Subject: Cordless cleaner for home pool floors

Hello,

We sell pool equipment to owners of flat-bottomed home pools. Many won't pay for a large robot, and they dislike a cleaner with a mains lead in the water. We need a cordless robotic pool cleaner that they drop in, leave alone and fetch out clean.

It should cope with pools up to 80 m² and 2 m deep, with floor slopes up to 15 degrees. It must run 1.5 hours on a charge, turn back at the walls by itself, and not keep to one line. The owner should be able to change its course without tools. It has to pick up leaves and sand down to 0.2 mm, hold at least 1.5 litres, and keep the dirt in when it stops or is lifted. Emptying must need no tools.

Owners fetch it from the bottom with the hook on their pool pole. Full of water, it pulls up to 140 N on whatever they haul it by. Drained but wet and sandy, it is carried by hand at 60 N. Dry, it should weigh no more than 4.5 kg. Our shelf and carton allow 450 mm length, 340 mm width and 270 mm height.

The electrics must be IP68 at 2 m. The cleaner lives in chlorinated water and strong sun. It must not run out of the water or while charging. It has to charge from the 12.6 V, 1 A lithium charger that we already stock, which has a 5.5 x 2.1 mm barrel plug.

We plan on 50,000 a year at a shop price of 199 euros, so it should leave the factory at about 60 euros. How and where it is made is up to you.

Regards,
Purchasing, pool care

---

**Pushing something that weighs almost nothing**

The cleaner has to move itself and move water through a filter. The usual way is a suction pump plus driven wheels or tracks. Under water, though, a body of this size should be only just heavier than the water, or it becomes a burden to lift. I aim at 3.5 N submerged. At a friction of 0.5, driven tyres could then pass on only 1.75 N, and they would need geared motors and more shaft seals. At 60 euros I can't spend that. So one flow does both jobs: water comes in at the floor, passes the filter and leaves as a jet at one end, and the wheels run free.

I estimate the flow at 5.4 m³/h, or 1.5 kg/s. The 40 mm outlet, less the edges of its steering vanes, leaves about 1,080 mm², so the jet runs at 1.4 m/s and pushes with 1.5 x 1.4 = 2.1 N. A 15 degree slope takes 3.5 x sin 15° = 0.9 N, and the brushes about 0.2 N. The rest goes into speed.

To come back from a wall, the jet must change ends. Reversing a single propeller fails, because it would blow toward the floor inlets and stop the suction. I use two propellers, one per end, and run one at a time. Placed side by side, 42 mm motors would put each jet at least 21 mm off centre and yaw the cleaner. Back to back on one axis they push straight, and motors, ducts and outlets still fit in 407 mm.

**Steering without a steering motor**

The price rules out a steering servo. Each outlet is a collar that the owner turns up to 45 degrees each way, in 15 degree clicks. Four louvres in it are set to bend the jet by 20 degrees. With the collar straight, the jet points slightly down and lifts the tail by 2.1 x sin 20° = 0.7 N. Turned fully, it pushes the tail sideways with 0.7 x sin 45° = 0.5 N, so the trailing tyres slide and the run curves. Steeper louvres would steer harder, but the trailing axle keeps only about 0.6 N as it is. A hinged flap closes the idle outlet, so that the running propeller draws through the filter and not through the other end.

**Power**

Each propeller, 47 mm across, sits straight on the shaft of a brushed 12 V motor with no gearing. The motor is rated at 0.06 N m and 3,500 rpm, which is 22 W. I expect 1.9 A in use against 2.7 A at the rating, so about 0.04 N m. The motor's own bearings carry the propeller, and the tip runs about 0.75 mm inside its duct.

I budget 33 W from the battery, so 1.5 hours needs 50 Wh. Three 18650 cells in series suit the 12.6 V charger but hold only 29 Wh. Six cells, 3S2P, hold 11.1 x 5.2 = 58 Wh.

**Keeping two metres of water out**

Battery, board and motors share one sealed housing, so no cable crosses a wet joint. The board and pack lie above the motors, and the height still comes to only 244 mm. Housing and lid are flame-retardant PC-ABS because of the lithium cells. Gas from a failing cell could still burst a sealed housing: I reckon 5 litres in 2 s, which in 0.7 litre of free room would come to about 7 bar. So the lid has six 2.8 mm holes, 36 mm² in all, under a silicone umbrella that opens only outward. Heat doubles the gas to 5 litres a second, which needs about 0.2 bar to pass the holes. The umbrella is moulded hollow, to open at about 0.2 bar, because air warmed from 20 to 60 °C reaches 0.14 bar and should stay in. That is one more joint to keep tight. The lid closes on a 3 mm silicone ring in a 2.3 mm groove, a squeeze of 23%, and the depth presses it tighter. All twelve lid screws stand outside the ring. Each shaft passes two lip seals, 5 x 18 x 7. The motors lie in heat-conducting paste against a wetted wall.

The switch is a knob that swings a magnet over the lid, so no shaft goes through. The charging socket stands under a screwed cap with its own O-ring. Two stainless electrodes under the housing tell the board whether it is in water, and an accelerometer feels the wall. The plugs on the board differ in type or pole count, except the two motors'. The charging lead is folded under the board, so that it can be plugged in before the lid goes down.

**Dirt in, dirt kept**

The base is the tray. Two inlets, 110 x 20 mm each, sit 10 mm above the pool floor and together sweep 180 mm of width. Each rises through a chimney to a silicone flap 17.5 mm above the tray floor, so sand settles below the valve until it lies that deep. A mesh with 0.18 mm openings covers the tray, which holds about 2 litres. Four flap valves in the floor let the water out when the cleaner is lifted, and the two in the tray have an equally fine mesh over them.

To empty it, the owner opens two side latches and lifts off the dome with the whole drive. Each latch hooks under a ledge of the base. The haul line is off centre, so I let one latch carry the full 140 N: its tongue, 67.8 x 2.3 mm, then sees about 15 MPa.

**Getting it off the bottom**

A fixed handle is hard to hook at 2 m. Mine is a hollow loop that can be drawn out before the cleaner goes in, and floats just above it on a short line. The line is knotted under a boss in the dome: 140 N on 47 mm² is 3 MPa. Docked, the loop is the carrying handle. Two pegs reach under the dome's skin and two spring catches hold it. At 60 N the pegs see about 12 MPa, and a catch about 18 MPa if it holds alone.

**Materials and making**

At 50,000 a year nearly all plastic pieces are injection moulded, with walls mostly 2 to 3 mm thick, draft, and slides only where holes, recesses or grooves lie across the draw. ASA goes where sun and colour matter: dome, latches, handle. The base and nozzles are black ABS, which is cheaper. Wheels are polypropylene with stretched-on TPE tyres, running on acetal bushes on turned 316 axles. Screws, pins and electrodes are 316 too. Motors, seals, battery pack and connectors are bought.

The sealed unit is built separately: electrodes, motors, then the seals over the shafts, battery, board and lid. It is leak-tested before propellers and ducts go on. It is screwed up into the dome, which already carries nozzles and knob. The dome goes on the finished base, and latches and wheels come last. For service, the charging cap is unscrewed and the unit comes out again by four screws.

**Against the brief**

- Size: met, 407 x 304 x 244 mm against 450 x 340 x 270.
- Mass: met on an estimate of 3.8 kg against 4.5.
- Running time: met, 58 Wh / 33 W = 1.75 hours against 1.5.
- 80 m²: to be tested. At an estimated 14.6 m/min, 90 minutes sweep 14.6 x 90 x 0.18 = 237 m², three times the floor, but the path is partly chance.
- Slope: to be tested. On a low battery the thrust falls to about 1.7 N, against 1.1 N for slope and brushes. That is with an empty tray: sand adds about 10 N a litre under water, so a quarter of a litre uses up the margin. The jet needs more thrust, or the buyer must say how much sand a run brings.
- Changing course without tools: the collars turn by hand; their effect is to be tested.
- Turning at walls and varied course: to be tested, and the board's program is still to be written. This is the weakest point. The turned jet only just overcomes the trailing tyres' grip, and on a full battery that axle keeps about 0.4 N when the jet is straight. On a low one, or with sand aboard, the tyres may not slide at all; they then need less grip, or the jet more force.
- 1.5 litres: met, with about 2 litres.
- Leaves and sand of 0.2 mm: the 0.18 mm mesh holds the grains back, but picking them up and keeping them in are to be tested.
- Emptying without tools: met. I reckon 15 to 25 N to free a latch, to be tested.
- Fetching with a pole hook: to be tested.
- 140 N and 60 N: to be tested. The sections worked out above carry them, but the dome's skin round the line's boss and the handle's pegs isn't among them, nor are the loop and its eye. These must be worked out before release. If friction doesn't hold it, 140 N on one latch also bends its tongue outward by about 2.5 mm of the hook's 3 mm grip, so the hook must be deeper or the tongue stiffer.
- IP68 at 2 m: to be tested. The lip seals are wearing parts. Water that gets past them could short the lithium pack and start a fire, so the pack is bought with its protection board welded into a watertight sleeve of 0.1 mm PVC. This softens at about 80 °C, so that a failing cell's gas, which is hotter, can tear it open. Before release, a cell must be made to fail in a closed housing, to test both the sleeve and the umbrella on the lid.
- Chlorine and sun: to be tested. Chlorine slowly attacks acetal, and sun embrittles even black ABS. If samples fail, the bushes and detent rings must change to a plastic such as PVDF, and the base and nozzles to ASA.
- No running when dry or charging: sensors and switches are there; to be tested with the program.
- Charger: the socket takes its plug; charging is to be tested with the program.
- 60 euros: not costed; bought parts, moulding and assembly must still be priced. Free wheels, ungeared brushed motors, hand-set nozzles and the ABS base serve it.

design.py (build123d, millimetres) builds the pieces and their assembly, and ends with product, the parts list, where each made piece names the folder of its shop programs. Its other words: bodies: what moves as one, the first standing still; joins: how the copies of a body hold; joints: a tree, each at 0 in the pose drawn; after: joints that move first; holds_by: the pair that keeps a setting, or hand, or load; stops: copies that meet at the end of a range; followers: pushed along until they touch; rolls: how it runs on the floor; cables: drawn only; order: each copy with the way it comes from, and how far; show: about six seconds of the product at work; comes_out: pulls right out; along: threaded on before the wire is fixed; limbs: a latch, tab or flap that bends as part of its piece; yearly: how many are made in a year; spec: the ratings, loads, sizes and flows of such a product; drives: what moves each axis. Part 1 of 3:

FILE: design.py
"""Cordless jet-driven pool cleaner: a latched dome with a sealed twin-propeller drive, on a four-wheeled debris tray."""
import functools
import math
from collections import namedtuple

from build123d import *


WALL = 2.5
DRAFT = 1
FINE = 0.5  # draft of ribs, bores and deep walls
PLAY = 0.25  # running play of moulded pieces
TIGHT = 0.04  # a pressed piece over its hole

# Body
SEAM = 66  # where the white dome meets the black base
BODY_X, BODY_Y, BODY_TOP = 184, 108, 227.5  # half length, half width and crown
BODY_FULLNESS = 3  # of the plan: 2 is an ellipse
BODY_ROWS = [(48, 185), (66, 184), (85, 183), (104, 182), (122, 180), (141, 176.5), (159, 169.5), (178, 156), (195, 135), (206, 116), (214, 97), (221.5, 68), (225.5, 42), (227, 22)]  # height, half length
ARCH_Z = 56  # centre of the fender arches
LIP_Y = 145.5
FENDER_OUTSIDE = [(150, 73.8), (145, 75), (130, 78), (112, 79), (92, 76.5), (72, 66), (58, 48)]  # y, radius
FENDER_INSIDE = [(150, 70), (145, 71), (130, 74.5), (112, 76), (92.5, 73.5), (74, 64), (60.5, 46.5)]
BLEND = 24  # between fender and dome
SIDE_Y = 112  # back wall of the wheel wells
SILL = [(146, 65), (143, 79), (133, 90), (118, 93.5), (100, 94.5)]  # y, z of the shoulder beside the latch
SILL_BLEND = 4
BAY_X = 45.5  # half length of the latch bay
PLINTH_X, PLINTH_Y, PLINTH_TOP = 69, 20, 230
RECESS_GAP, RECESS_END, RECESS_DEPTH = 2, 83, 1.2  # the plinth stands in a shallow recess, which runs on toward the handle

# Wheels
AXLE_X, AXLE_Z, AXLE_D, AXLE_Y = 125, 60, 8, 147
CLIP_GROOVE, CLIP_T = 6, 0.7  # DIN 6799 size 6
CLIP_Y = (117.1, 143.5)  # inner faces of the clips
HUB_R, HUB_END = 14, 116.6  # axle boss on the base
WHEEL_Y, WHEEL_W, RIM_R, TYRE_R = 152, 32, 52, 60
BARREL_R, BARREL_STEP, RIM_GROOVE = 55, 4.5, 0.7  # under the tyre
SPOKES, SPOKE_DEPTH, SPOKE_FLANK = 5, 11, 32
WINDOW_APEX, WINDOW_TIP, WINDOW_R, WINDOW_BACK_R, WINDOW_CORNER = 9.5, 7.5, 47.5, 40.5, 1.5
DIMPLE_R, DIMPLE_D = 11.5, 4.5
TREADS = 30
BUSH_D, BUSH_Y, BUSH_L, BUSH_BEAD = 14, 118, 25.2, 0.33
SPOKE_ANGLES = {-AXLE_X: 48, AXLE_X: 8}

# Base
FLOOR = 15  # underside
BOW = [(66, 0, 2), (57, 0.5, 4), (48, 1.5, 9), (39.5, 3.5, 18), (31.5, 7, 30), (25, 12, 46), (20.5, 18.5, 62), (17.5, 26, 71), (15, 34, 73)]  # height, set-back, slope of the end walls
BUMPER_X = 175  # where the bumper corners end behind the tyres
CHEEK_Z, CHEEK_X, CHEEK_FOOT = 23, 54.5, 61
APRON_Y, APRON_Z = 141.5, 39  # the ledge that the latch hooks under
BEVEL_X, BEVEL_Y, BEVEL_ANGLE = 39, 133, 54  # leads a hanging latch's hook over the apron
RAMPS, RAMP_W, RAMP_L, RAMP_ANGLE = (-20, -10, 0, 10, 20), 1.6, 3, 33  # lead it under the ledge
TRAY_X = 110  # cross walls of the debris tray
INLET_X, INLET_Y, INLET_W, INLET_L, INLET_LIP, INLET_TOP = 58, 35, 20, 110, 10, 35
END_DRAIN, TRAY_DRAIN, DRAIN_W, DRAIN_L, DRAIN_LAP = (135, 0), (80, -65), 14, 48, 4
FLAP_T, FLAP_LAP, STUD_D, STUD_SET = 1.5, 3, 4, 9  # silicone flaps
CHANNEL_W, CHANNEL_TOP = 11, 18.5
BRUSH_Y, BRUSH_L, BRUSH_HOLES, BRUSH_BACK = 54, 104, 92, 4
FILTER_LIP, FILTER_RIM, FILTER_RIB, FILTER_RESTS, MESH_SIZE = 6, 11, 12, (22, 92), (208, 211, 0.3)

# Latches
LATCH = [(146.8, 34), (147.3, 50), (147.3, 66), (144.5, 81), (135, 93), (118, 97.5)]  # y, z of its face
LATCH_X, LATCH_T, SLIT_X, SLIT_W, SLIT_TOP = 45, 2.3, 34.5, 1.2, 67
HOOK_X, HOOK_GRIP, LATCH_RIB = 25, 3, (1.4, 9)  # shuts with 15 to 40 N on the tongue, and frees at 15 to 25 N
PIVOT_Y, PIVOT_Z, PIVOT_D, PIVOT_L, CRADLE_X = 120, 88, 3, 100, 40
LATCH_OPEN = 45

# Jets
JET_Z, BORE_R = 128, 20
SEAT_X, SEAT_R, JOURNAL_R = 168, 32, 23.5  # the nozzle's seat in the dome
NOZZLE_X, NOZZLE_L, NOZZLE_R, NOZZLE_RIBS, MOUTH = 168.5, 27.5, 31, 8, 1
NOZZLE_TURN, DETENT_STEP, DETENT_R, STOP_R, STOP_ARC = 45, 15, 28.5, 26, 20
# Steering: louvres in each nozzle's mouth bend the jet toward the flap's free edge. With the nozzle straight, the jet eases the trailing axle
# without lifting it; with the nozzle turned, it also pushes that axle sideways, so that its tyres slide and the run curves.
JET_BEND, LOUVRES, LOUVRE_L, LOUVRE_T = 20, (14, 6, -2, -10), 8.5, 1.2
SPIGOT_R, SPIGOT_L, RING_X, RING_ARM = 22.8, 8, 162.5, 24
HINGE_UP, HINGE_OUT, HINGE_D, HINGE_L, LUG_Y, EAR_Y = 22, 3, 2, 8, (8, 11), (11.3, 15.3)
OUTLET_R, OUTLET_T, OUTLET_OPEN = 22.5, 2, 90 - JET_BEND  # the open flap stops in line with the louvres
DUCT_X, DUCT_L, DUCT_R, DUCT_EAR, VANES = 107, 53, 24.2, 33, 8
PROP_X, PROP_L, PROP_R, PROP_HUB, PROP_PITCH, BLADES = 106, 13, 23.5, 5.6, 22, 4
PROP_WASHER = (3.2, 9, 0.8)  # ISO 7093 M3, on both faces of the hub
BLADE_ROWS = [(4.5, 2.6), (11, 6.5), (17, 9), (24, 9)]  # radius, half width
BLADE_Z = 7.5

# Sealed unit
CASE_X, CASE_Y, CASE_FLOOR, CASE_RIM, CASE_WALL = 86, 40, 117, 158, 3  # inside
FLANGE_X, FLANGE_Y, FLANGE_T = 102, 56, 4.4
CORD, GASKET_X, GASKET_Y, GASKET_R, GROOVE_W, GROOVE_H = 3, 90, 44, 12, 4, 2.3
LID_SCREWS = [(sx * x, sy * y) for x, y in ((97.5, 21), (80, 51.5), (27, 51.5)) for sx in (1, -1) for sy in (1, -1)]
HOOD_X, HOOD_Y, HOOD_TOP = 68, 38, 206
HANGERS = [(x, y) for x in (54, -54) for y in (64, -64)]
HANGER_Z = 188
RELIEF_AT, RELIEF_R, RELIEF_T, RELIEF_RING, RELIEF_HOLE, RELIEF_HOLES = (79, 0), 7.2, 2, 4.4, 2.8, 6  # an umbrella valve on the lid lets a failing cell's gas out
MOTOR_X, MOTOR_D, MOTOR_L, MOTOR_TABS, PILOT_D, PILOT_H, MOTOR_HOLES = 85.9, 42, 60, 4, 17.5, 4.5, 29
BELLY_R = MOTOR_D / 2 + PLAY  # the cans lie in heat-conducting paste on this wetted wall: 5 W on average warm each by 25 K
SHAFT_D, SHAFT_L, SHOULDER_D, SHAFT_LEAD, STUB_D, STUB_FLAT, STUB_THREAD = 5, 40, 4, 20, 3, 1, 8
SEAL_D, SEAL_W, SEAL_X = 18, 7, MOTOR_X + PILOT_H  # pressed over the shaft, down onto the motor's pilot
MOTOR_SEAT = 91.2  # under the motor screws' heads
PACK_SIZE, PACK_Z, PAD_SIZE = (112, 68, 20), 151, (100, 50, 3)
CRADLE_TOP, CRADLE_WALL = 175, 2
CRADLE_SCREWS = [(x, y) for x in (63, -63) for y in (33, -33)]
BOARD_SIZE, BOARD_Z = (84, 66, 1.6), 190
BOARD_SCREWS = [(x, y) for x in (33, -33) for y in (25, -25)]
Series = namedtuple("Series", "x pitch hole pin high tall front end")  # of connectors: its pins on the board, the height of its contacts, its body, the end of its plug
XT30 = Series(30, 5, 1.9, 1.3, 2.6, 5.2, 13.1, 22)
VH = Series(31, 3.96, 1.7, 1.14, 3.8, 8.5, 13.4, 20.6)
XH = Series(33, 2.5, 1, 0.64, 3.2, 6.1, 9.2, 11)
PH = Series(36, 2, 0.75, 0.5, 2.4, 4.8, 6.25, 8.5)
XT30_PEGS = (10, 11, 1)  # ahead of its pins, apart, hole
PLUG_GAP = 15
PLUGS = {"battery": (XT30, 2, 1, 0), "right motor": (VH, 2, 1, -PLUG_GAP), "left motor": (VH, 2, -1, PLUG_GAP),  # series, poles, end of the board, y; only the two motors' are alike
         "charger": (XH, 2, -1, 0), "thermistor": (PH, 2, 1, PLUG_GAP), "electrodes": (PH, 3, -1, -PLUG_GAP)}
ELECTRODES, TAG_T, TAG_L = [(10, -33), (-10, -33)], 0.3, 12.25
PILOT_35, PILOT_29, CLEAR_35, CLEAR_29 = 2.8, 2.3, 3.9, 3.3  # holes for tapping screws ST3.5 and ST2.9

# Top fittings
CAP_X, CAP_R, CAP_H, CAP_RIBS = -49, 13.5, 12, 18
NECK_D, NECK_PITCH, NECK_THREAD = 20, 1.5, 4.5  # the socket's M20 x 1.5, and how far it reaches into the cap
CAP_Z, CAP_ROOF, THREAD_L = PLINTH_TOP + 0.5, 10, 7.7  # the cap is tapped two pitches past the socket's thread
SOCKET_Z, SOCKET_FLOOR, SOCKET_FLATS, TOWER_TOP = 224, 3.5, 17, 227  # the socket's seat in the lid
SOCKET_RING, CAP_RING, SQUEEZE = (10, 1.5), (11, 2), 0.22  # O-rings under the socket and under the cap
LAMP_X, LAMP_D, LAMP_RING, LAMP_GLAND = -25, 4, (4, 1.5), (6.5, 2.1)
KNOB_AT, SCOOP_Z, SCOOP_R = (15, -17), 218, 22
KNOB_R, KNOB_GAP, KNOB_NECK, KNOB_TOP, HEAD_R, HEAD_TIP = 12.5, 2, 20, 26, 17.5, 26
SPINDLE_D, SPINDLE_FLATS, ARM_R, ARM_W, ARM_H, KNOB_TURN = 8, 6, 16, 14, 5, 90
FLATS_L, KNOB_RIB, KNOB_RING = 3, 2, (20, 2.5)
MAGNET_D, MAGNET_H, MAGNET_DROP = 10, 5, 7.2  # 12 mT at the Hall switch, which needs 4.5
PLUG_X, PLUG_R, PLUG_H, VENT_D = 56, 12, 9, 10
STRAP = [(1, 0.5), (-2.5, 4), (-9, 5), (-16, 2.8), (-23.5, -3)]  # its middle line from the plug's foot
STRAP_Y, STRAP_W, ANCHOR_X = -15.5, 5, 32
TETHER_AT, TETHER_D, TETHER_Z, TETHER_BOSS, TETHER_RIB = (-40, 47), 2.5, 207.5, 8.5, 22

# Floating handle
GRIP_ROOT, GRIP_RISE, GRIP_Y, GRIP_L, GRIP_R, GRIP_BEND = (-93, 202.5), 11.5, 44, 77.5, 10, 26
GRIP_TAPER, GRIP_ROOT_R, GRIP_PEG, GRIP_WALL = 40, 7, (5, 24), 3
CATCH_ROOT, CATCH_Y, CATCH_T, CATCH_H, CATCH_BARB, CATCH_LEAD, CATCH_ROOM = 28, 30.5, 3, 6, 1.8, 6, 6  # a spring catch inside each leg, squeezed against it to free the handle
REST_X = -74  # posts on the lid carry the pegs' tips when the cleaner hangs from the handle
GRIP_STEP = 1.2  # the welded step between its halves
EYE_AT, EYE_R, EYE_T, EYE_ROOT = (50, -GRIP_Y - GRIP_R - 4), 5.5, 4.5, 24  # for the tether, on the far leg
GRIP_RIDGES = range(26, 48, 4)  # along each leg

BOTH = (Rot(0, 0, 0), Rot(0, 0, 180))  # the two ends, or the two sides
JET = Plane((0, 0, JET_Z), x_dir=(0, 1, 0), z_dir=(1, 0, 0))  # z outward along the jet, y up
GRIP = Plane((GRIP_ROOT[0], 0, GRIP_ROOT[1]), x_dir=(-math.cos(math.radians(GRIP_RISE)), 0, math.sin(math.radians(GRIP_RISE))), z_dir=(math.sin(math.radians(GRIP_RISE)), 0, math.cos(math.radians(GRIP_RISE))))
UP, DOWN = (Align.CENTER, Align.CENTER, Align.MIN), (Align.CENTER, Align.CENTER, Align.MAX)


def lean(height, draft=DRAFT):
    return height * math.tan(math.radians(draft))


def post(at, d, z0, z1, draft=FINE):
    """A boss or core pin, d across at z0, that thins toward z1."""
    plane, high = Plane((*at, z0), x_dir=(1, 0, 0), z_dir=(0, 0, z1 - z0)), abs(z1 - z0)
    return Solid.make_cone(d / 2, d / 2 - lean(high, draft), high, plane) if draft else Solid.make_cylinder(d / 2, high, plane)


def block(x0, x1, y0, y1, z0, z1, r=0, draft=FINE):
    """A wall, rib or pocket of that size at z0, with corner radius r, that thins toward z1."""
    if draft < 0:
        more = lean(abs(z1 - z0), -draft)
        return block(min(x0, x1) - more, max(x0, x1) + more, min(y0, y1) - more, max(y0, y1) + more, z1, z0, r and r + more, -draft)
    with BuildPart() as part:
        with BuildSketch(Plane(((x0 + x1) / 2, (y0 + y1) / 2, z0), x_dir=(1, 0, 0), z_dir=(0, 0, z1 - z0))):
            RectangleRounded(abs(x1 - x0), abs(y1 - y0), r) if r else Rectangle(abs(x1 - x0), abs(y1 - y0))
        extrude(amount=abs(z1 - z0), taper=draft)
    return part.part.solid()


def turned(*outline):
    """A ring or pin from its (radius, z) outline."""
    with BuildPart() as part:
        with BuildSketch(Plane.XZ):
            with BuildLine():
                Polyline(*outline, close=True)
            make_face()
        revolve(axis=Axis.Z)
    return part.part.solid()


def both(*shapes):
    return [turn * shape for turn in BOTH for shape in shapes]


def four(*shapes):
    return both(*shapes, *(shape.mirror(Plane.YZ) for shape in shapes))


def polar(r, angle):
    return r * math.cos(math.radians(angle)), r * math.sin(math.radians(angle))


# ---------------------------------------------------------------- the skin

def plan(half_x, half_y, z):
    """A level section of the dome."""
    ways = [polar(1, 15 * k) for k in range(24)]
    reach = [(abs(c) ** BODY_FULLNESS + abs(s) ** BODY_FULLNESS) ** (-1 / BODY_FULLNESS) for c, s in ways]
    return Wire([Edge.make_spline([(half_x * r * c, half_y * r * s, z) for (c, s), r in zip(ways, reach)], periodic=True, parameters=list(range(25)))])


def fender(rows):
    with BuildPart() as part:
        with BuildSketch(Plane.YZ):
            with BuildLine():
                crown = Spline(*[(y, -r) for y, r in rows])
                Polyline(crown @ 1, (rows[-1][0], 0), (rows[0][0], 0), crown @ 0)
            make_face()
        revolve(axis=Axis.Y)
    return part.part.solid()


@functools.cache
def skin(wall):
    """The dome with its four fenders blended in; with a wall, the room under it."""
    squat = 1 - wall / (BODY_TOP - SEAM)
    pod = fender(FENDER_INSIDE if wall else FENDER_OUTSIDE)
    with BuildPart() as part:
        add(Solid.make_loft([plan((BODY_X - wall) * x / BODY_X, (BODY_Y - wall) * x / BODY_X, SEAM + (z - SEAM) * squat) for z, x in BODY_ROWS]))
        add(both(*(Pos(x, 0, ARCH_Z) * pod for x in (AXLE_X, -AXLE_X))))
        split(bisect_by=Plane.XY.offset(ARCH_Z + 2))
        fillet(part.edges().filter_by(lambda e: e.geom_type == GeomType.BSPLINE and min(e.bounding_box().size) > BLEND), BLEND + wall)
    return part.part.solid()


def sill(wall):
    with BuildPart() as part:
        with BuildSketch(Plane.YZ):
            with BuildLine():
                shoulder = Spline(*[(y - wall * math.cos(turn), z - wall * math.sin(turn)) for (y, z), turn in zip(SILL, (0, 0.45, 1.1, 1.5, 1.55))])
                Polyline(shoulder @ 1, ((shoulder @ 1).X, SEAM - 4), ((shoulder @ 0).X, SEAM - 4), shoulder @ 0)
            make_face()
        extrude(amount=AXLE_X / 2 + 5, both=True)
    return part.part.solid()


def round_sill(edge):
    """Is this where a sill runs into the fenders or the dome?"""
    box = edge.bounding_box()
    return max(-box.min.X, box.max.X) < AXLE_X / 2 + 7 and SEAM - 2 < box.min.Z and box.max.Z < SILL[-1][1] + 10 and box.size.X > 2


def u_section(x, y, z, r, top):
    """The outline of a notch that is round below and open upward."""
    wide = r + lean(top - z, 1.5)
    corners = [(x, y + r, z), (x, y + wide, top), (x, y - wide, top), (x, y - r, z)]
    return Wire([*(Edge.make_line(a, b) for a, b in zip(corners, corners[1:])), Edge.make_three_point_arc(corners[-1], (x, y, z - r), corners[0])])


def behind_seat(wall):
    """All that lies outboard of the nozzle's seat, or of the back of that wall."""
    x = SEAT_X - wall + lean(JET_Z - SEAM, FINE)
    return block(x, x + 120, -60, 60, SEAM, BODY_TOP, draft=-FINE)


def nozzle_seat(wall):
    return Solid.extrude(Face(u_section(SEAT_X - 6, 0, JET_Z, SEAT_R + wall, BODY_TOP - 30)), (40, 0, 0)) & behind_seat(wall)


def leg_radius(along):
    return GRIP_R - (GRIP_R - GRIP_ROOT_R) * (1 - min(along / GRIP_TAPER, 1)) ** 2


def over_grip(z):
    """All that lies above that height over the handle's plane."""
    return GRIP * block(-60, 120, -80, 80, z, z + 80, draft=0)


def handle_pocket(y, wall):
    """A trough for the leg, and beside it a channel for the catch and the finger that squeezes it."""
    x, z = GRIP_ROOT
    stations = [(x - s, z + lean(s, GRIP_RISE), leg_radius(s) + 0.75 + wall) for s in (-6, 10, 26, 42)]
    trough = Solid.make_loft([u_section(sx, y, sz, r, BODY_TOP + 5) for sx, sz, r in stations])
    channel = block(x - 42, x + 6, math.copysign(CATCH_Y - CATCH_ROOM - wall, y), y, z - 20, BODY_TOP + 4, draft=-DRAFT) & over_grip(-CATCH_H - 0.5 - wall)
    return (trough + channel) & block(x - 70, x + 2 + wall, y - 30, y + 30, z - 20, BODY_TOP + 10, draft=-DRAFT)


def plinth_recess(wall):
    gap = RECESS_GAP + wall
    return block(-RECESS_END - wall, PLINTH_X + gap, -PLINTH_Y - gap, PLINTH_Y + gap, SCOOP_Z - 12, PLINTH_TOP, 5 + gap, -DRAFT) - Pos(0, 0, -RECESS_DEPTH) * skin(wall)


@functools.cache
def dome_form(wall):
    """The dome as one solid; with a wall, the room inside it."""
    with BuildPart() as part:
        add(skin(wall))
        add(both(sill(wall)))
        if not wall:
            fillet(part.edges().filter_by(GeomType.BSPLINE).filter_by(round_sill), SILL_BLEND)
        add(plinth_recess(wall), mode=Mode.SUBTRACT)
        add(block(-PLINTH_X + wall, PLINTH_X - wall, -PLINTH_Y + wall, PLINTH_Y - wall, PLINTH_TOP - wall, SCOOP_Z - 12, 5 - wall, -3))
        add(both(block(-BAY_X - wall, BAY_X + wall, SIDE_Y - wall, LIP_Y + 20, SEAM - 5, JET_Z, draft=-FINE)), mode=Mode.SUBTRACT)  # latch bays
        add(both(nozzle_seat(wall)), mode=Mode.SUBTRACT)
        add(post(KNOB_AT, 2 * SCOOP_R + 1.4 * wall, SCOOP_Z - wall, PLINTH_TOP + 3, -20), mode=Mode.SUBTRACT)  # finger scoop round the knob
        add([handle_pocket(y, wall) for y in (GRIP_Y, -GRIP_Y)], mode=Mode.SUBTRACT)
    return part.part.solid()


def top_arc(r, angle):
    return Edge.make_circle(r, start_angle=90 - angle / 2, end_angle=90 + angle / 2)


def seat_openings():
    """The nozzle's bearing, the arc for its stop lug, and its detent holes."""
    swing = 2 * NOZZLE_TURN + STOP_ARC - 1.5
    with BuildPart() as part:
        with BuildSketch(JET.offset(SEAT_X - WALL - 1)):
            Circle(JOURNAL_R + PLAY)
            SlotArc(top_arc(STOP_R, swing), 3.8)
            SlotArc(top_arc(STOP_R - 2, swing), 3.6)
            with PolarLocations(DETENT_R, 2 * NOZZLE_TURN // DETENT_STEP + 1, -90 - NOZZLE_TURN, 2 * NOZZLE_TURN, endpoint=True):
                Circle(1.6)
        extrude(amount=WALL + 2)
    return part.part


def pin_slot():
    """Open downward in a cheek: it keeps the latch pin from rising."""
    shape = u_section(BAY_X - 0.5, PIVOT_Y, -PIVOT_Z, (PIVOT_D + PLAY) / 2, 1 - SEAM)
    return Solid.extrude(Face(shape), (WALL + 1.5, 0, 0)).mirror(Plane.XY)


def peg_slot(y):
    """Open downward at the end of a handle pocket: the peg reaches under the skin here, and the catch hooks behind the wall."""
    x, z = GRIP_ROOT
    arch = Solid.extrude(Face(u_section(x + 1, y, 0.4 - z, GRIP_PEG[0] + 0.3, 14 - z)), (WALL + 3, 0, 0)).mirror(Plane.XY)
    return arch + block(x + 1, x + WALL + 4, math.copysign(CATCH_Y - 0.1, y), y, z + 0.2, z - 14, draft=-FINE)


DOME_HOLES = [((CAP_X, 0), NECK_D + 1.2), ((LAMP_X, 0), LAMP_D + 0.6), ((PLUG_X, 0), VENT_D)]
SCOOP_HOLES = [(KNOB_AT, SPINDLE_D + PLAY), ((ANCHOR_X, STRAP_Y), STUD_D)]
KNOB_LUG = 6  # height of the two stops inside the knob


@functools.cache
def make_dome():
    with BuildPart() as room:
        add(dome_form(WALL))
        add(four(block(BAY_X + 1, AXLE_X + 90, SIDE_Y - 2, SIDE_Y, SEAM - 1, JET_Z + 30, draft=-FINE)), mode=Mode.SUBTRACT)  # back walls of the wheel wells
        add(four(*(block(x, x + 1.2, SIDE_Y - 6, SIDE_Y - 1, SEAM - 1, top, draft=-FINE) for x, top in zip(FILTER_RESTS, (PIVOT_Z + 5, JET_Z + 30)))), mode=Mode.SUBTRACT)  # hold the filter down
        add([post(at, 7, HANGER_Z, SCOOP_Z, -FINE) for at in HANGERS], mode=Mode.SUBTRACT)  # bosses for the sealed unit
        add([post(at, PILOT_35, HANGER_Z - 0.1, HANGER_Z + 16) for at in HANGERS])
        add([post(at, PILOT_35 + 1, HANGER_Z - 0.1, HANGER_Z + 0.5, 40) for at in HANGERS])
        add(post(TETHER_AT, TETHER_BOSS, TETHER_Z, BODY_TOP, -FINE), mode=Mode.SUBTRACT)  # the tether's knot bears on this boss, and four ribs spread its pull
        add([Pos(TETHER_AT) * block(-x, x, -y, y, TETHER_Z + 0.3, BODY_TOP, draft=-FINE) for x, y in ((TETHER_RIB, 0.75), (0.75, TETHER_RIB - 1))], mode=Mode.SUBTRACT)
    with BuildPart() as dome:
        add(dome_form(0))
        add(block(-220, 220, -LIP_Y, LIP_Y, SEAM, PLINTH_TOP + 5), mode=Mode.INTERSECT)  # seam and fender lips
        add(four(block(CRADLE_X - 1.4, CRADLE_X + 1.4, SIDE_Y - 1.5, PIVOT_Y + 4.5, SEAM, PIVOT_Z + 1)))  # cradles of the latch pins
        add(four(block(CRADLE_X - 1.2, CRADLE_X + 1.2, PIVOT_Y, LATCH[0][0] - LATCH_RIB[1] - 0.1, SEAM, SLIT_TOP + 5)))  # keep the latches from swinging in when the dome is off
        add(both(Solid.extrude(Face(u_section(-CRADLE_X - 2, PIVOT_Y, PIVOT_Z, (PIVOT_D + PLAY) / 2, PIVOT_Z + 2)), (2 * CRADLE_X + 4, 0, 0))), mode=Mode.SUBTRACT)
        add(post(KNOB_AT, 19.6, SCOOP_Z - 0.5, SCOOP_Z + 1, 3))  # centres the knob's friction ring
        add([Pos(KNOB_AT) * lug for lug in both(post((0, 0), 18.6, SCOOP_Z, SCOOP_Z + KNOB_LUG) & block(-KNOB_R, -KNOB_RIB / 2, KNOB_RIB / 2, KNOB_R, SCOOP_Z, SCOOP_Z + KNOB_LUG))])
        add(room.part, mode=Mode.SUBTRACT)
        add(four(pin_slot()), mode=Mode.SUBTRACT)
        add(four(Solid.make_cylinder(HUB_R + 0.4, 6, Plane((AXLE_X, SIDE_Y - 4, AXLE_Z), z_dir=(0, 1, 0)))), mode=Mode.SUBTRACT)  # notches that locate on the axle bosses
        add(both(seat_openings()), mode=Mode.SUBTRACT)
        add([peg_slot(y) for y in (GRIP_Y, -GRIP_Y)], mode=Mode.SUBTRACT)
        add([post(at, d, PLINTH_TOP - WALL - 0.1, PLINTH_TOP + 1, -FINE) for at, d in DOME_HOLES], mode=Mode.SUBTRACT)
        add([post(at, d, SCOOP_Z - WALL - 0.1, SCOOP_Z + KNOB_LUG + 1, -FINE) for at, d in SCOOP_HOLES], mode=Mode.SUBTRACT)
        add([post(TETHER_AT, TETHER_D + 1, TETHER_Z - 0.1, PLINTH_TOP, -FINE), post(TETHER_AT, TETHER_D + 1, TETHER_Z + 8, PLINTH_TOP, -25)], mode=Mode.SUBTRACT)  # the tether's hole, with a flared mouth
    return dome.part


# ---------------------------------------------------------------- base and running gear

@functools.cache
def hull(wall):
    """The base's end walls and floor, which carry the dome's outline on downward; with a wall, the room in them."""
    across = [0, 12, 24, 34, 41, 47, 53, 59, 65, 72, 80, 90, 102, 116, 130, 142, 149 + wall / 5]
    reach = [max(p.X for p, _ in skin(wall).find_intersection_points(Axis((0, y + 0.01, SEAM), (1, 0, 0)))) for y in across]
    line = [(x, -y) for x, y in zip(reach[:0:-1], across[:0:-1])] + list(zip(reach, across))
    sections = []
    for z, back, slope in BOW:
        inward, upward = polar(wall, slope)
        back, z = back + inward - wall, FLOOR + wall if z == FLOOR else z + upward
        end = Edge.make_spline([(x - back, y, z) for x, y in line], parameters=[y for _, y in line])
        other = end.rotate(Axis.Z, 180)
        sections.append(Wire([end, Edge.make_line(end @ 1, other @ 0), other, Edge.make_line(other @ 1, end @ 0)]))
    return Solid.make_loft(sections)


def between_wheels(wall):
    """What lies between the two wheel wells of one side."""
    with BuildPart() as part:
        with BuildSketch(Plane.XZ.offset(-SIDE_Y + 2)):
            with BuildLine():
                upper = Line((CHEEK_X - wall, SEAM + 1), (CHEEK_X + 0.3 - wall, ARCH_Z - 6))
                lower = TangentArc(upper @ 1, (CHEEK_FOOT - wall * 1.1, CHEEK_Z - bool(wall)), tangent=upper % 1)
                Polyline(lower @ 1, (0, (lower @ 1).Y), (0, SEAM + 1), upper @ 0)
            make_face()
            mirror(about=Plane.YZ)
        extrude(amount=-40)
    return part.part.solid()


def stud_places(length):
    return [y * (length / 2 - 8) for y in (-1, 0, 1)]


INLET_AT = (INLET_X, INLET_Y)
INLET_STUD_X, DRAIN_STUD_X = INLET_X + INLET_W / 2 + STUD_SET, -DRAIN_W / 2 - STUD_SET
DRAINS = [turn * Pos(at) for at in (END_DRAIN, TRAY_DRAIN) for turn in BOTH]  # the two end bays, then the tray's two halves
BRUSH_SCREWS = [(0, side * BRUSH_Y + end * BRUSH_HOLES / 2) for side in (1, -1) for end in (1, -1)]


def axle_boss():
    inside, face = SIDE_Y - WALL, SIDE_Y + 0.3
    boss = turned((0, inside), (HUB_R, inside), (HUB_R, face), (HUB_R - 0.1, HUB_END), (HUB_R - 2, HUB_END), (HUB_R - 2.1, face), (6.6, face), (6.5, HUB_END), (0, HUB_END))
    return Plane((AXLE_X, 0, AXLE_Z), x_dir=(0, 0, -1), z_dir=(0, 1, 0)) * boss


def axle_hole():
    r = (AXLE_D + 0.2) / 2
    hole = turned((0, SIDE_Y - 4), (r, SIDE_Y - 4), (r, HUB_END - 0.5), (r + 0.5, HUB_END), (r + 0.5, HUB_END + 1), (0, HUB_END + 1))
    return Plane((AXLE_X, 0, AXLE_Z), x_dir=(0, 0, -1), z_dir=(0, 1, 0)) * hole


def apron_bevel(wall):
    """What lies over the slope at the top of the apron; with a wall, over the back of that slope."""
    slope = Plane((0, BEVEL_Y, SEAM), x_dir=(1, 0, 0), z_dir=(0, *polar(1, 90 - BEVEL_ANGLE)))
    return block(-BEVEL_X - wall, BEVEL_X + wall, BEVEL_Y - 8, LIP_Y + 2, SEAM + 1, APRON_Z, draft=FINE) & slope * block(-60, 60, -40, 40, -wall, 40, draft=0)


def apron_ramp(x):
    with BuildPart() as ramp:
        with BuildSketch(Plane.YZ.offset(x)):
            Polygon((APRON_Y - 1, APRON_Z), (APRON_Y, APRON_Z), (APRON_Y + RAMP_L, APRON_Z + lean(RAMP_L, RAMP_ANGLE)), (APRON_Y + RAMP_L + 0.2, SEAM - 5), (APRON_Y - 1, SEAM - 5), align=None)
        extrude(amount=RAMP_W, both=True)
        add(block(x - RAMP_W / 2, x + RAMP_W / 2, SIDE_Y, LIP_Y + 9, APRON_Z - 1, SEAM, draft=-FINE), mode=Mode.INTERSECT)
    return ramp.part.solid()


def drain_holes():
    ports = [block(-DRAIN_W / 2, DRAIN_W / 2, y - DRAIN_W / 2, y + DRAIN_W / 2, FLOOR - 0.1, FLOOR + WALL + 1, 2, -DRAFT) for y in (0, (DRAIN_L - DRAIN_W) / 2, (DRAIN_W - DRAIN_L) / 2)]
    return [*ports, *(post((DRAIN_STUD_X, y), STUD_D, FLOOR - 1, FLOOR + WALL + 1, 0) for y in stud_places(DRAIN_L))]


@functools.cache
def make_base():
    deck, x0, x1, y0, y1 = FLOOR + WALL, INLET_X - INLET_W / 2, INLET_X + INLET_W / 2, INLET_Y - INLET_L / 2, INLET_Y + INLET_L / 2
    with BuildPart() as room:
        add(hull(WALL))
        add(both(block(-220, 220, SIDE_Y - WALL, SIDE_Y, SEAM + 1, FLOOR - 1, draft=-FINE)), mode=Mode.SUBTRACT)  # side walls
        add(both(block(TRAY_X - 1.8, TRAY_X, -SIDE_Y + 1, SIDE_Y - 1, SEAM - WALL, FLOOR, draft=-FINE)), mode=Mode.SUBTRACT)  # cross walls of the tray
        add(four(*(block(x, x + 1.4, SIDE_Y - 7, SIDE_Y - 1, SEAM - WALL - FILTER_LIP, FLOOR, draft=-FINE) for x in FILTER_RESTS)), mode=Mode.SUBTRACT)  # ribs under the filter
    with BuildPart() as cheeks:
        add(between_wheels(0))
        add(block(-100, 100, -LIP_Y, LIP_Y, SEAM, FLOOR), mode=Mode.INTERSECT)
    with BuildPart() as base:
        add(hull(0))
        add(block(-220, 220, -LIP_Y, LIP_Y, SEAM, FLOOR - 1), mode=Mode.INTERSECT)
        add(room.part, mode=Mode.SUBTRACT)
        add(both(block(-BUMPER_X, BUMPER_X, SIDE_Y + lean(SEAM - FLOOR + 1, FINE), LIP_Y + 9, FLOOR, CHEEK_Z + 2, draft=-FINE)), mode=Mode.SUBTRACT)  # the floor ends at the wheel wells
        add(both(cheeks.part))
        add(four(between_wheels(WALL) & block(BAY_X + WALL, 80, SIDE_Y, LIP_Y - WALL, SEAM + 0.5, FLOOR, draft=-FINE)), mode=Mode.SUBTRACT)  # cheeks cored out
        add(both(block(-BAY_X, BAY_X, SIDE_Y, APRON_Y - 2.7, SEAM - WALL, FLOOR - 1, draft=-FINE) - apron_bevel(WALL)), mode=Mode.SUBTRACT)  # finger recess
        add(both(block(WALL - CHEEK_FOOT, CHEEK_FOOT - WALL, SIDE_Y - lean(SEAM - CHEEK_Z, FINE), LIP_Y, CHEEK_Z, FLOOR - 1, draft=-FINE)), mode=Mode.SUBTRACT)
        add(both(block(-BAY_X, BAY_X, APRON_Y + PLAY, LIP_Y + 9, SEAM + 1, FLOOR - 1, draft=-FINE)), mode=Mode.SUBTRACT)  # latch bay
        add(both(block(-BAY_X - 0.1, BAY_X + 0.1, APRON_Y - 6, APRON_Y + 2, APRON_Z, FLOOR - 1, draft=-FINE)), mode=Mode.SUBTRACT)  # the apron's lower edge is the catch
        add(both(*(apron_ramp(x) for x in RAMPS)))
        add(both(apron_bevel(0)), mode=Mode.SUBTRACT)
        add(four(post((BAY_X / 2, (SIDE_Y + APRON_Y) / 2), 4, SEAM - WALL - 0.1, SEAM + 1)), mode=Mode.SUBTRACT)  # let the air out of the recess
        add(four(axle_boss()))
        add(four(axle_hole()), mode=Mode.SUBTRACT)
        with BuildSketch(Plane.YZ.offset(AXLE_X + 32), mode=Mode.PRIVATE) as guide:  # guides that lead the dome on
            Polygon((SIDE_Y - 8, deck - 0.5), (SIDE_Y - 2, deck - 0.5), (SIDE_Y - 2, SEAM), (SIDE_Y - 2.3, SEAM), (SIDE_Y - 2.4, SEAM + 3), (SIDE_Y - 4.5, SEAM + 7), (SIDE_Y - 6.5, SEAM + 7), align=None)
        add(four(extrude(guide.sketch, 3, both=True, mode=Mode.PRIVATE) & block(AXLE_X + 30.8, AXLE_X + 33.2, 0, LIP_Y, FLOOR, SEAM + 8)))
        # brush channel
        add(block(-CHANNEL_W / 2 - WALL, CHANNEL_W / 2 + WALL, -SIDE_Y + 1.5, SIDE_Y - 1.5, deck - 1, CHANNEL_TOP + WALL, draft=DRAFT))
        add(block(-CHANNEL_W / 2, CHANNEL_W / 2, -SIDE_Y - 2, SIDE_Y + 2, FLOOR - 0.1, CHANNEL_TOP, draft=DRAFT), mode=Mode.SUBTRACT)
        add([post(at, 6.4, CHANNEL_TOP + 1, CHANNEL_TOP + 12) for at in BRUSH_SCREWS])
        add([post(at, PILOT_29, CHANNEL_TOP - 0.1, CHANNEL_TOP + 10) for at in BRUSH_SCREWS], mode=Mode.SUBTRACT)
        # inlets: a lip near the pool's floor, a chimney that keeps the dirt in, and a hollow step for the flap's studs
        add(both(block(x0 - WALL, x1 + WALL, y0 - WALL, y1 + WALL, FLOOR + 1, INLET_LIP, 5, DRAFT)))
        add(both(block(x0 - 3, INLET_STUD_X + 7, y0 - 3, y1 + 3, deck - 1, INLET_TOP, 5)))
        add(both(block(x0, x1, y0, y1, INLET_TOP + 1, INLET_LIP - 1, 3, -FINE)), mode=Mode.SUBTRACT)
        add(both(block(x1 + 3, INLET_STUD_X + 4.5, y0 - 0.5, y1 + 0.5, FLOOR - 0.1, INLET_TOP - WALL, 2)), mode=Mode.SUBTRACT)
        add(both(*(post((INLET_STUD_X, INLET_Y + y), STUD_D, INLET_TOP + 1, INLET_TOP - 4, 0) for y in stud_places(INLET_L))), mode=Mode.SUBTRACT)
        # drains in the end bays and in the tray, where a mesh lies in a seat over each
        add([place * hole for place in DRAINS for hole in drain_holes()], mode=Mode.SUBTRACT)
        x, y = DRAIN_W / 2 + DRAIN_LAP + PLAY, DRAIN_L / 2 + DRAIN_LAP + PLAY
        add([place * block(-x, x, -y, y, deck - MESH_SIZE[2], deck + 1, 4, -DRAFT) for place in DRAINS[2:]], mode=Mode.SUBTRACT)
    return base.part


def window(grow, r, z):
    """The opening between two spokes."""
    flank, apex, tip = math.radians(SPOKE_FLANK), WINDOW_APEX - grow / math.sin(math.radians(SPOKE_FLANK)), WINDOW_TIP + grow
    near = tip / math.tan(flank)
    far = math.sqrt(r * r - (apex * math.sin(flank)) ** 2) - apex * math.cos(flank)
    a, b, c, d = [(apex + s * math.cos(flank), side * s * math.sin(flank), z) for s, side in ((near, 1), (far, 1), (far, -1), (near, -1))]
    sharp = Face(Wire([Edge.make_line(a, b), Edge.make_three_point_arc(b, (r, 0, z), c), Edge.make_line(c, d), Edge.make_three_point_arc(d, (apex + tip / math.sin(flank) - tip, 0, z), a)]))
    return sharp.fillet_2d(WINDOW_CORNER + max(grow, -0.5), sharp.vertices().sort_by(Axis.X)[-2:]).outer_wire()


def windows(grow, top, bottom):
    sections = [window(grow + 1.2 * z / SPOKE_DEPTH, WINDOW_R + 1.2 * grow + (WINDOW_R - WINDOW_BACK_R) * z / SPOKE_DEPTH, z) for z in (top, bottom)]
    return [Rot(0, 0, (k + 0.5) * 360 / SPOKES) * Solid.make_loft(sections, ruled=True) for k in range(SPOKES)]


def rim_line():
    """The tyre's seat, with the groove that its lip is stretched into."""
    return [(RIM_R, -1), (RIM_R, -2), (RIM_R - RIM_GROOVE, -2.3), (RIM_R - RIM_GROOVE, -BARREL_STEP), (BARREL_R - 0.4, -BARREL_STEP), (BARREL_R, 1.5 - WHEEL_W), (BARREL_R, -WHEEL_W)]


def bush_line(top):
    """The outside of the bush, with its snap bead, as it lies in the wheel. Both flanks slope, so that the hub strips off its core pin."""
    r, bead = BUSH_D / 2, -WHEEL_W + 5
    return [(r, bead - 0.45), (r + BUSH_BEAD, bead), (r + BUSH_BEAD, bead + 0.3), (r, bead + 1.8), (r - lean(top - bead, FINE), top)]


def make_wheel():
    with BuildPart() as wheel:
        add(turned((0, 0), (RIM_R - 0.8, 0), *rim_line(), (BARREL_R - 2, -WHEEL_W), (BARREL_R - 2.4, -BARREL_STEP - 2), (RIM_R - 2.6, -BARREL_STEP - 2), (RIM_R - 2.7, -WALL),
                   (BUSH_D / 2 + 2.4, -WALL), (BUSH_D / 2 + 2, -WHEEL_W), (BUSH_D / 2 + 0.6, -WHEEL_W), (BUSH_D / 2, 1 - WHEEL_W), *bush_line(-WALL), (0, -WALL)))
        add(windows(2, -2, -SPOKE_DEPTH))
        add(windows(0, 0.5, -SPOKE_DEPTH - 0.5), mode=Mode.SUBTRACT)
        add([post(polar(DIMPLE_R, k * 360 / SPOKES), DIMPLE_D + 0.2, 0.5, -0.9, 10) for k in range(SPOKES)], mode=Mode.SUBTRACT)
    return wheel.part


def make_tyre():
    mid = -WHEEL_W / 2
    with BuildPart() as tyre:
        with BuildSketch(Plane.XZ) as section:
            with BuildLine():
                Polyline((TYRE_R - 0.5, -1), *rim_line(), (TYRE_R - 0.5, -WHEEL_W), (TYRE_R, mid), close=True)
            make_face()
            fillet(section.vertices().filter_by(lambda v: abs(v.X - TYRE_R + 0.5) < 0.01), 2.5)
        revolve(axis=Axis.Z)
        for side in (1, -1):  # staggered wedge grooves from both shoulders
            ends = [(mid + side * 1.5, TYRE_R - 1.2, 1, 3), (mid + side * (WHEEL_W / 2 + 1), TYRE_R - 1.6, -3.5, 3.5)]
            groove = Solid.make_loft([Wire.make_polygon([(r, a, z), (TYRE_R + 1, a, z), (TYRE_R + 1, b, z), (r, b, z)]) for z, r, a, b in ends], ruled=True)
            add([Rot(0, 0, (k + side / 4) * 360 / TREADS) * groove for k in range(TREADS)], mode=Mode.SUBTRACT)
    return tyre.part


def make_wheel_bush():
    foot, bore = BUSH_Y - WHEEL_Y, (AXLE_D + PLAY) / 2
    top = foot + BUSH_L
    with BuildPart() as bush:
        add(turned((bore + 0.6, foot), (BUSH_D / 2 + 2, foot), (BUSH_D / 2 + 2, -WHEEL_W), (BUSH_D / 2, -WHEEL_W), *bush_line(top - 0.6), (BUSH_D / 2 - 0.7, top),
                   (bore + lean(BUSH_L / 2, FINE), top), (bore, foot + BUSH_L / 2), (bore + lean(BUSH_L / 2, FINE), foot + 0.5)))
    return bush.part


def make_axle():
    with BuildPart() as axle:
        Cylinder(AXLE_D / 2, 2 * AXLE_Y)
        chamfer(axle.edges().filter_by(GeomType.CIRCLE), 0.6)
        for y in CLIP_Y:
            for side in (1, -1):
                add(turned(*[(r, side * z) for r, z in ((CLIP_GROOVE / 2, y - 0.05), (AXLE_D, y - 0.05), (AXLE_D, y + CLIP_T + 0.05), (CLIP_GROOVE / 2, y + CLIP_T + 0.05))]), mode=Mode.SUBTRACT)
    return axle.part


def stud(at, z, way, wall=WALL):
    """A soft stud that is pulled through a wall."""
    r = STUD_D / 2
    return Pos(*at, z) * turned(*[(a, way * b) for a, b in ((0, -0.5), (r, -0.5), (r, wall), (r + 0.6, wall), (r + 0.6, wall + 0.4), (r - 0.8, wall + 3), (0, wall + 3))])


def valve_flap(wide, long):
    """A silicone flap over an opening wide x long: its studs stand on x = 0, and it bends at a thinned line beside them."""
    with BuildPart() as flap:
        add(block(-5, STUD_SET + wide + FLAP_LAP - 0.5, -long / 2 - FLAP_LAP + 0.5, long / 2 + FLAP_LAP - 0.5, 0, FLAP_T, 3, 3))
        add(block(4, 7, -long, long, FLAP_T + 0.1, FLAP_T / 2, draft=30), mode=Mode.SUBTRACT)
        add([stud((0, y), 0, -1) for y in stud_places(long)])
    return flap.part


def make_inlet_flap():
    return valve_flap(INLET_W, INLET_L)


def make_drain_flap():
    return valve_flap(DRAIN_W, DRAIN_L)


def make_drain_mesh():  # the filter's weave, which keeps the dirt in while the tray drains
    with BuildPart() as mesh:
        with BuildSketch():
            RectangleRounded(DRAIN_W + 2 * DRAIN_LAP, DRAIN_L + 2 * DRAIN_LAP, 4)
        extrude(amount=MESH_SIZE[2])
    return mesh.part


FILTER_X, FILTER_Y = TRAY_X - 2.1, SIDE_Y - WALL - 0.25  # outside of the frame's lip
PANES = [(x0, x1, y0, y1) for x0, x1 in ((FILTER_RIM - FILTER_X, -36), (-30, 30), (36, FILTER_X - FILTER_RIM)) for y0, y1 in ((FILTER_RIM - FILTER_Y, -3), (3, FILTER_Y - FILTER_RIM))]


def make_filter_frame():
    with BuildPart() as frame:
        add(block(-TRAY_X - 1, TRAY_X + 1, -FILTER_Y, FILTER_Y, 0, WALL, 1.5, DRAFT))
        add(block(-FILTER_X, FILTER_X, -FILTER_Y + 0.05, FILTER_Y - 0.05, 0, -FILTER_LIP, 1.5, DRAFT))
        add(block(2 - FILTER_X, FILTER_X - 2, 2 - FILTER_Y, FILTER_Y - 2, 0, -FILTER_LIP - 1, 1, -DRAFT), mode=Mode.SUBTRACT)
        add([block(*pane, -0.1, WALL + 1, 5, -DRAFT) for pane in PANES], mode=Mode.SUBTRACT)
        add([block(x - 0.8, x + 0.8, 9 - FILTER_Y, FILTER_Y - 9, WALL - 0.1, WALL + FILTER_RIB) for x in (33, -33)])  # ribs on the clean side
        add(block(5 - FILTER_X, FILTER_X - 5, -0.8, 0.8, WALL - 0.1, WALL + FILTER_RIB))
        add(block(-20, 20, -1, 1, WALL - 0.1, WALL + FILTER_RIB + 14))  # tab to lift it by
    return frame.part


def make_filter_mesh():  # woven with openings of 0.18 that the water passes, drawn as a sheet
    with BuildPart() as mesh:
        with BuildSketch():
            RectangleRounded(*MESH_SIZE[:2], 4)
        extrude(amount=MESH_SIZE[2])
    return mesh.part


# ---------------------------------------------------------------- latches

def latch_line(wall):
    face = Edge.make_spline([(0, y - PIVOT_Y, z - PIVOT_Z) for y, z in LATCH])
    return [(p.Y - wall * t.Z, p.Z + wall * t.Y) for p, t in ((face @ (k / 12), face % (k / 12)) for k in range(13))]


def make_latch():
    foot, hook, tip, face = LATCH[0][1] - PIVOT_Z, APRON_Z - PLAY - PIVOT_Z, APRON_Y - HOOK_GRIP - PIVOT_Y, LATCH[0][0] - PIVOT_Y
    stop, root = APRON_Y + 0.3 - PIVOT_Y, PIVOT_Z - SLIT_TOP - 0.3
    with BuildPart() as latch:
        with BuildSketch(Plane.YZ):
            with BuildLine():
                outer, inner = Spline(*latch_line(0)), Spline(*latch_line(LATCH_T))
                Line(outer @ 0, inner @ 0)
                Line(outer @ 1, inner @ 1)
            make_face()
        extrude(amount=LATCH_X + 1, both=True)
        with BuildSketch(Plane.YZ.offset(LATCH_X + 0.5), mode=Mode.PRIVATE) as cheek:  # carries the pin, and rests on the base when shut
            with BuildLine():
                spine = Spline(*latch_line(1)[4:12])
                Polyline(spine @ 1, (-3, 3), (-3.5, -2), (-1, -4), (stop - 6, -14), (stop, SEAM + 1 - PIVOT_Z), (stop, SEAM - 5 - PIVOT_Z), spine @ 0)
            make_face()
        wall = extrude(cheek.sketch, 6, dir=(-1, 0, 0), mode=Mode.PRIVATE) - Rot(-90, 0, 0) * block(2.8 - LATCH_X, LATCH_X - 2.8, -80, 80, face + 2, -10, draft=-FINE)
        add([wall, wall.mirror(Plane.YZ)])
        add(Rot(-90, 0, 0) * block(1 - LATCH_X, LATCH_X - 1, root - LATCH_RIB[0], root, face - 0.5, face - LATCH_RIB[1]))  # leads the tongue's load into the cheeks
        add(Rot(-90, 0, 0) * block(-LATCH_X, LATCH_X, -30, -foot - 0.2, face + 1, -10, 2.5), mode=Mode.INTERSECT)  # draft and round corners
        with BuildSketch(Plane.YZ):  # the hook, with its lead-in
            nose = hook - lean(RAMP_L, RAMP_ANGLE)
            Polygon((face - 1, hook + 0.03), (face - 1, nose - 0.8), (tip - RAMP_L, nose - 0.6), (tip - RAMP_L, nose), (tip, hook - 0.04), align=None)
        extrude(amount=HOOK_X, both=True)
        add([Rot(-90, 0, 0) * block(x - SLIT_W / 2, x + SLIT_W / 2, PIVOT_Z - SLIT_TOP, 5 - foot, face + 1, face - 4, 0.5, -DRAFT) for x in (SLIT_X, -SLIT_X)], mode=Mode.SUBTRACT)
        Cylinder((PIVOT_D - TIGHT) / 2, 2 * LATCH_X + 2, rotation=(0, 90, 0), mode=Mode.SUBTRACT)
    return latch.part


# ---------------------------------------------------------------- jets

HINGE_AT = (0, HINGE_UP, NOZZLE_L + HINGE_OUT)
FLAP_FACE = MOUTH - HINGE_OUT + 0.1  # from the hinge to the face that shuts the mouth
EAR_AHEAD = 2  # the corner of each ear that stops the flap stands so far ahead of the hinge
EAR_STOP = (HINGE_OUT + EAR_AHEAD * math.cos(math.radians(OUTLET_OPEN))) / math.sin(math.radians(OUTLET_OPEN))  # and so far over it
LOUVRE_W = LOUVRE_T / math.cos(math.radians(JET_BEND))  # measured across the bore


def louvre_corners(y):
    """A louvre's highest corner, where the water meets it, and its lowest, as (y, z)."""
    reach = (lean(LOUVRE_L, JET_BEND) + LOUVRE_W) / 2
    return (y + reach, NOZZLE_L - LOUVRE_L), (y - reach, NOZZLE_L)


def louvres():
    with BuildPart() as part:
        with BuildSketch(Plane.YZ):
            for (y0, z0), (y1, z1) in map(louvre_corners, LOUVRES):
                Polygon((y0 - LOUVRE_W, z0), (y0 - LOUVRE_W / 2, z0 - 0.5), (y0, z0), (y1 + LOUVRE_W, z1), (y1 + LOUVRE_W / 2, z1 + 0.5), (y1, z1), align=None)
        extrude(amount=BORE_R + 2, both=True)
        Cylinder(BORE_R + 1, 2 * NOZZLE_L, align=UP, mode=Mode.INTERSECT)
    return part.part.solids()

def over_louvres():
    """All that lies ahead of the louvres, where the bore's draft turns round."""
    saw = [corner for y in LOUVRES for corner in louvre_corners(y)]
    with BuildPart() as part:
        with BuildSketch(Plane.YZ):
            Polygon((-NOZZLE_R, 2 * NOZZLE_L), (-NOZZLE_R, saw[-1][1]), *saw[::-1], (NOZZLE_R, saw[0][1]), (NOZZLE_R, 2 * NOZZLE_L), align=None)
        extrude(amount=NOZZLE_R, both=True)
    return part.part.solid()


def make_nozzle():
    front, tip, shoulder = NOZZLE_L, NOZZLE_L + MOUTH, RING_X + WALL - NOZZLE_X
    bead = shoulder - WALL - 0.2
    with BuildPart() as nozzle:
        add(post((0, 0), 2 * NOZZLE_R - 2.4, 0, front))
        with BuildSketch():  # broad flat grip ribs
            with PolarLocations(NOZZLE_R - 1, NOZZLE_RIBS, 11):
                Rectangle(3, math.pi * NOZZLE_R / NOZZLE_RIBS)
        extrude(amount=front, taper=FINE)
        add(turned((0, 0), (NOZZLE_R, 0), (NOZZLE_R - 0.3, front - 2), (NOZZLE_R - 2, front), (0, front)), mode=Mode.INTERSECT)
        add(turned((0, -1), (NOZZLE_R - 3, -1), (NOZZLE_R - 3.3, front - WALL), (0, front - WALL)), mode=Mode.SUBTRACT)
        add(turned((0, tip), (BORE_R + 2, tip), (BORE_R + 2.2, front - 1), (JOURNAL_R + 0.25, front - 1), (JOURNAL_R - 0.05, shoulder), (SPIGOT_R, shoulder), (SPIGOT_R, bead),
                   (SPIGOT_R + 0.4, bead - 0.1), (SPIGOT_R - 0.4, -SPIGOT_L), (0, -SPIGOT_L)))
        add(turned((0, tip + 1), (BORE_R, tip + 1), (BORE_R + 0.5, 0.6 - SPIGOT_L), (BORE_R + 1.1, -SPIGOT_L), (0, -SPIGOT_L)), mode=Mode.SUBTRACT)
        add(post((0, 0), 2 * BORE_R + 0.5, front - LOUVRE_L - 1, tip + 1, -FINE) & over_louvres(), mode=Mode.SUBTRACT)
        add(louvres())
        add(block(-SPIGOT_R - 2, SPIGOT_R + 2, -2, 2, shoulder, -SPIGOT_L - 1, draft=-DRAFT), mode=Mode.SUBTRACT)  # key slots for the detent ring
        for x in (LUG_Y[0], -LUG_Y[1]):  # hinge lugs
            with BuildSketch(Plane.YZ.offset(x), mode=Mode.PRIVATE) as lug:
                with Locations(HINGE_AT[1:]):
                    Circle(2.5)
                Polygon((HINGE_UP - 2.5, HINGE_AT[2]), (HINGE_UP - 2.7, front - 0.5), (HINGE_UP + 2.7, front - 0.5), (HINGE_UP + 2.5, HINGE_AT[2]), align=None)
            add(extrude(lug.sketch, LUG_Y[1] - LUG_Y[0], mode=Mode.PRIVATE) & block(x, x + LUG_Y[1] - LUG_Y[0], 0, NOZZLE_R, front - 0.5, HINGE_AT[2] + 3, draft=DRAFT))
        with Locations(HINGE_AT):
            Cylinder((HINGE_D + PLAY) / 2, 2 * LUG_Y[1] + 2, rotation=(0, 90, 0), mode=Mode.SUBTRACT)
    return nozzle.part


def make_detent_ring():
    with BuildPart() as ring:
        with BuildSketch() as outline:
            Circle(STOP_R - 0.5)
            SlotArc(top_arc(STOP_R - 1, STOP_ARC), 7)
            Polygon((-RING_ARM - 4, -DETENT_R - 2.5), (3, -DETENT_R - 2.5), (3, 2 - DETENT_R), (-RING_ARM, 2 - DETENT_R), (-RING_ARM, -20), (-14, -20), (-24, -6), (-RING_ARM - 4, -14), align=None)  # spring arm
            Circle(SPIGOT_R + 0.05, mode=Mode.SUBTRACT)
            with GridLocations(2 * SPIGOT_R - 1, 0, 2, 1):
                Rectangle(3, 3.8)  # keys
        extrude(amount=WALL)
        with BuildSketch(Plane.XY.offset(WALL)):  # stop lug
            SlotArc(top_arc(STOP_R, STOP_ARC), 3)
        extrude(amount=3, taper=DRAFT)
        add(post((0, -DETENT_R), 4.4, WALL, WALL + 2, 40))  # nub
    return ring.part


def make_outlet_flap():
    with BuildPart() as flap:
        with BuildSketch(Plane.XY.offset(FLAP_FACE)):
            with Locations((0, -HINGE_UP)):
                Circle(OUTLET_R)
            Polygon((-EAR_Y[1], -12), (EAR_Y[1], -12), (EAR_Y[1], -3), (-EAR_Y[1], -3), align=None)
            with Locations((0, 4)):
                Rectangle(2 * EAR_Y[1] + 9, 10, mode=Mode.SUBTRACT)
            with GridLocations(sum(LUG_Y), 0, 2, 1):
                Rectangle(2 * EAR_Y[0] - sum(LUG_Y) + 0.2, 6.6, mode=Mode.SUBTRACT)  # room for the nozzle's lugs
        extrude(amount=OUTLET_T)
        for x in (EAR_Y[0], -EAR_Y[1]):  # ears; the upper corner meets the nozzle when the flap is wide open
            with BuildSketch(Plane.YZ.offset(x), mode=Mode.PRIVATE) as ear:
                Polygon((-HINGE_UP, FLAP_FACE), (-2.7, FLAP_FACE), (-1.4, -2.5), (1.4, -2.5), (2.5, -1.2), (EAR_STOP, EAR_AHEAD), (EAR_STOP - 0.2, 3), (-4, 3.2), (-HINGE_UP, FLAP_FACE + OUTLET_T), align=None)
            add(extrude(ear.sketch, EAR_Y[1] - EAR_Y[0], mode=Mode.PRIVATE) & block(x, x + EAR_Y[1] - EAR_Y[0], -OUTLET_R - 1, 5, -3, 4))
        Cylinder((HINGE_D - TIGHT) / 2, 2 * EAR_Y[1] + 2, rotation=(0, 90, 0), mode=Mode.SUBTRACT)
    return flap.part


def make_duct():
    neck, guard = BORE_R + 0.6, DUCT_L - 12
    with BuildPart() as duct:
        add(turned((DUCT_R + 1.5, 0), (DUCT_R + 3.6, 0), (DUCT_R + 3.5, WALL), (DUCT_R + 2.4, WALL + 1), (DUCT_R + 2.1, 17), (neck + 2.4, 33), (neck + 2.2, DUCT_L),
                   (neck, DUCT_L), (neck + 0.2, 32.5), (DUCT_R - 0.1, 16.5), (DUCT_R + 0.1, 2)))
        for side in (1, -1):  # ears, which locate on the housing's bosses
            add(block(side * (DUCT_R + 2.5), side * (DUCT_EAR + 6), -6, 6, 0, WALL, 2, DRAFT))
            add(post((side * DUCT_EAR, 0), 10.6, 0, -2, DRAFT))
            add(post((side * DUCT_EAR, 0), 7.2, 0, -2.1, -8), mode=Mode.SUBTRACT)
            add(post((side * DUCT_EAR, 0), CLEAR_35, -1, WALL + 1, 0), mode=Mode.SUBTRACT)
        # guard vanes, which also take the swirl out of the jet
        add([Rot(0, 0, k * 360 / VANES) * block(4, neck + 1.2, -0.8, 0.8, DUCT_L, guard) for k in range(VANES)])
        add(turned((0, guard - 4), (2.5, guard - 3), (5, guard), (5.2, DUCT_L), (3.3, DUCT_L), (3.1, guard + 1), (0, guard - 1.5)))
    return duct.part


def blade_station(r, half, outline):
    """A section across a blade at that radius; outline: (part of the half width, height over the screw surface)."""
    rise = PROP_PITCH / (2 * math.pi * r)
    return Wire.make_polygon([(r, u * half, BLADE_Z + u * half * rise + h * math.hypot(1, rise)) for u, h in outline])


def make_propeller():
    foil = [(-1, -0.4), (-0.4, -0.9), (0.4, -0.9), (1, -0.4), (1, 0.4), (0.4, 0.9), (-0.4, 0.9), (-1, 0.4)]
    blade = Solid.make_loft([blade_station(r, half, foil) for r, half in BLADE_ROWS]) & Solid.make_cylinder(PROP_R, PROP_L + 2).rotate(Axis.Z, 180)
    with BuildPart() as propeller:
        add(Rot(0, 0, 180 / BLADES) * turned((0, 0), (PROP_HUB - lean(BLADE_Z), 0), (PROP_HUB, BLADE_Z), (PROP_HUB - lean(PROP_L - BLADE_Z), PROP_L), (0, PROP_L)))
        add([Rot(0, 0, k * 360 / BLADES) * blade for k in range(BLADES)])
        with BuildSketch(Plane.XY.offset(BLADE_Z)) as bore:  # with a flat, and narrowest at the parting
            Circle(STUB_D / 2 + 0.03)
            with Locations((0, STUB_FLAT + 0.03 + 1)):
                Rectangle(STUB_D, 2, mode=Mode.SUBTRACT)
        extrude(bore.sketch, PROP_L - BLADE_Z + 0.1, taper=-FINE, mode=Mode.SUBTRACT)
        extrude(bore.sketch, BLADE_Z + 0.1, dir=(0, 0, -1), taper=-FINE, mode=Mode.SUBTRACT)
        add(post((0, 0), STUB_D + 0.8, 0, 0.6, 40), mode=Mode.SUBTRACT)  # lead-in
    return propeller.part


# ---------------------------------------------------------------- the sealed unit

def case_form(wall):
    """The room in the housing; with a wall, its outside. The floor's belly hugs the motors."""
    under, belly = JET_Z - BELLY_R - wall - 1, JET * post((0, 0), 2 * (BELLY_R + wall), -2 * CASE_X, 2 * CASE_X, 0)
    with BuildPart() as part:
        add(block(-CASE_X - wall - 0.5, CASE_X + wall + 0.5, -CASE_Y - wall, CASE_Y + wall, CASE_RIM + (not wall), under, 8 + wall))
        add(block(-FLANGE_X, FLANGE_X, -FLANGE_Y, FLANGE_Y, CASE_FLOOR - wall, under - 1, draft=0) - belly, mode=Mode.SUBTRACT)
    return part.part.solid()


def ring_groove(bore, cord):
    """In a face that is clamped shut: takes an O-ring, which the water presses against the inner wall."""
    r, wide, deep = bore / 2, 1.4 * cord, cord * (1 - SQUEEZE)
    return turned((r + 0.1, 1), (r + 0.1, 0), (r + 0.13, -deep), (r + wide, -deep), (r + wide + 0.03, 0), (r + wide + 0.03, 1))


def socket_flange(play, z0, z1, draft=0):
    """Round with two flats, which take the torque of the cap."""
    return post((0, 0), NECK_D + play, z0, z1, draft) & block(-NECK_D, NECK_D, -(SOCKET_FLATS + play) / 2, (SOCKET_FLATS + play) / 2, z0, z1, draft=draft)


def seal_groove(d):
    """Under a screw head: takes an O-ring of 1 mm cord."""
    return turned((0, 1), (d / 2 + 1.2, 1), (d / 2 + 1.2, -0.8), (0, -0.8))
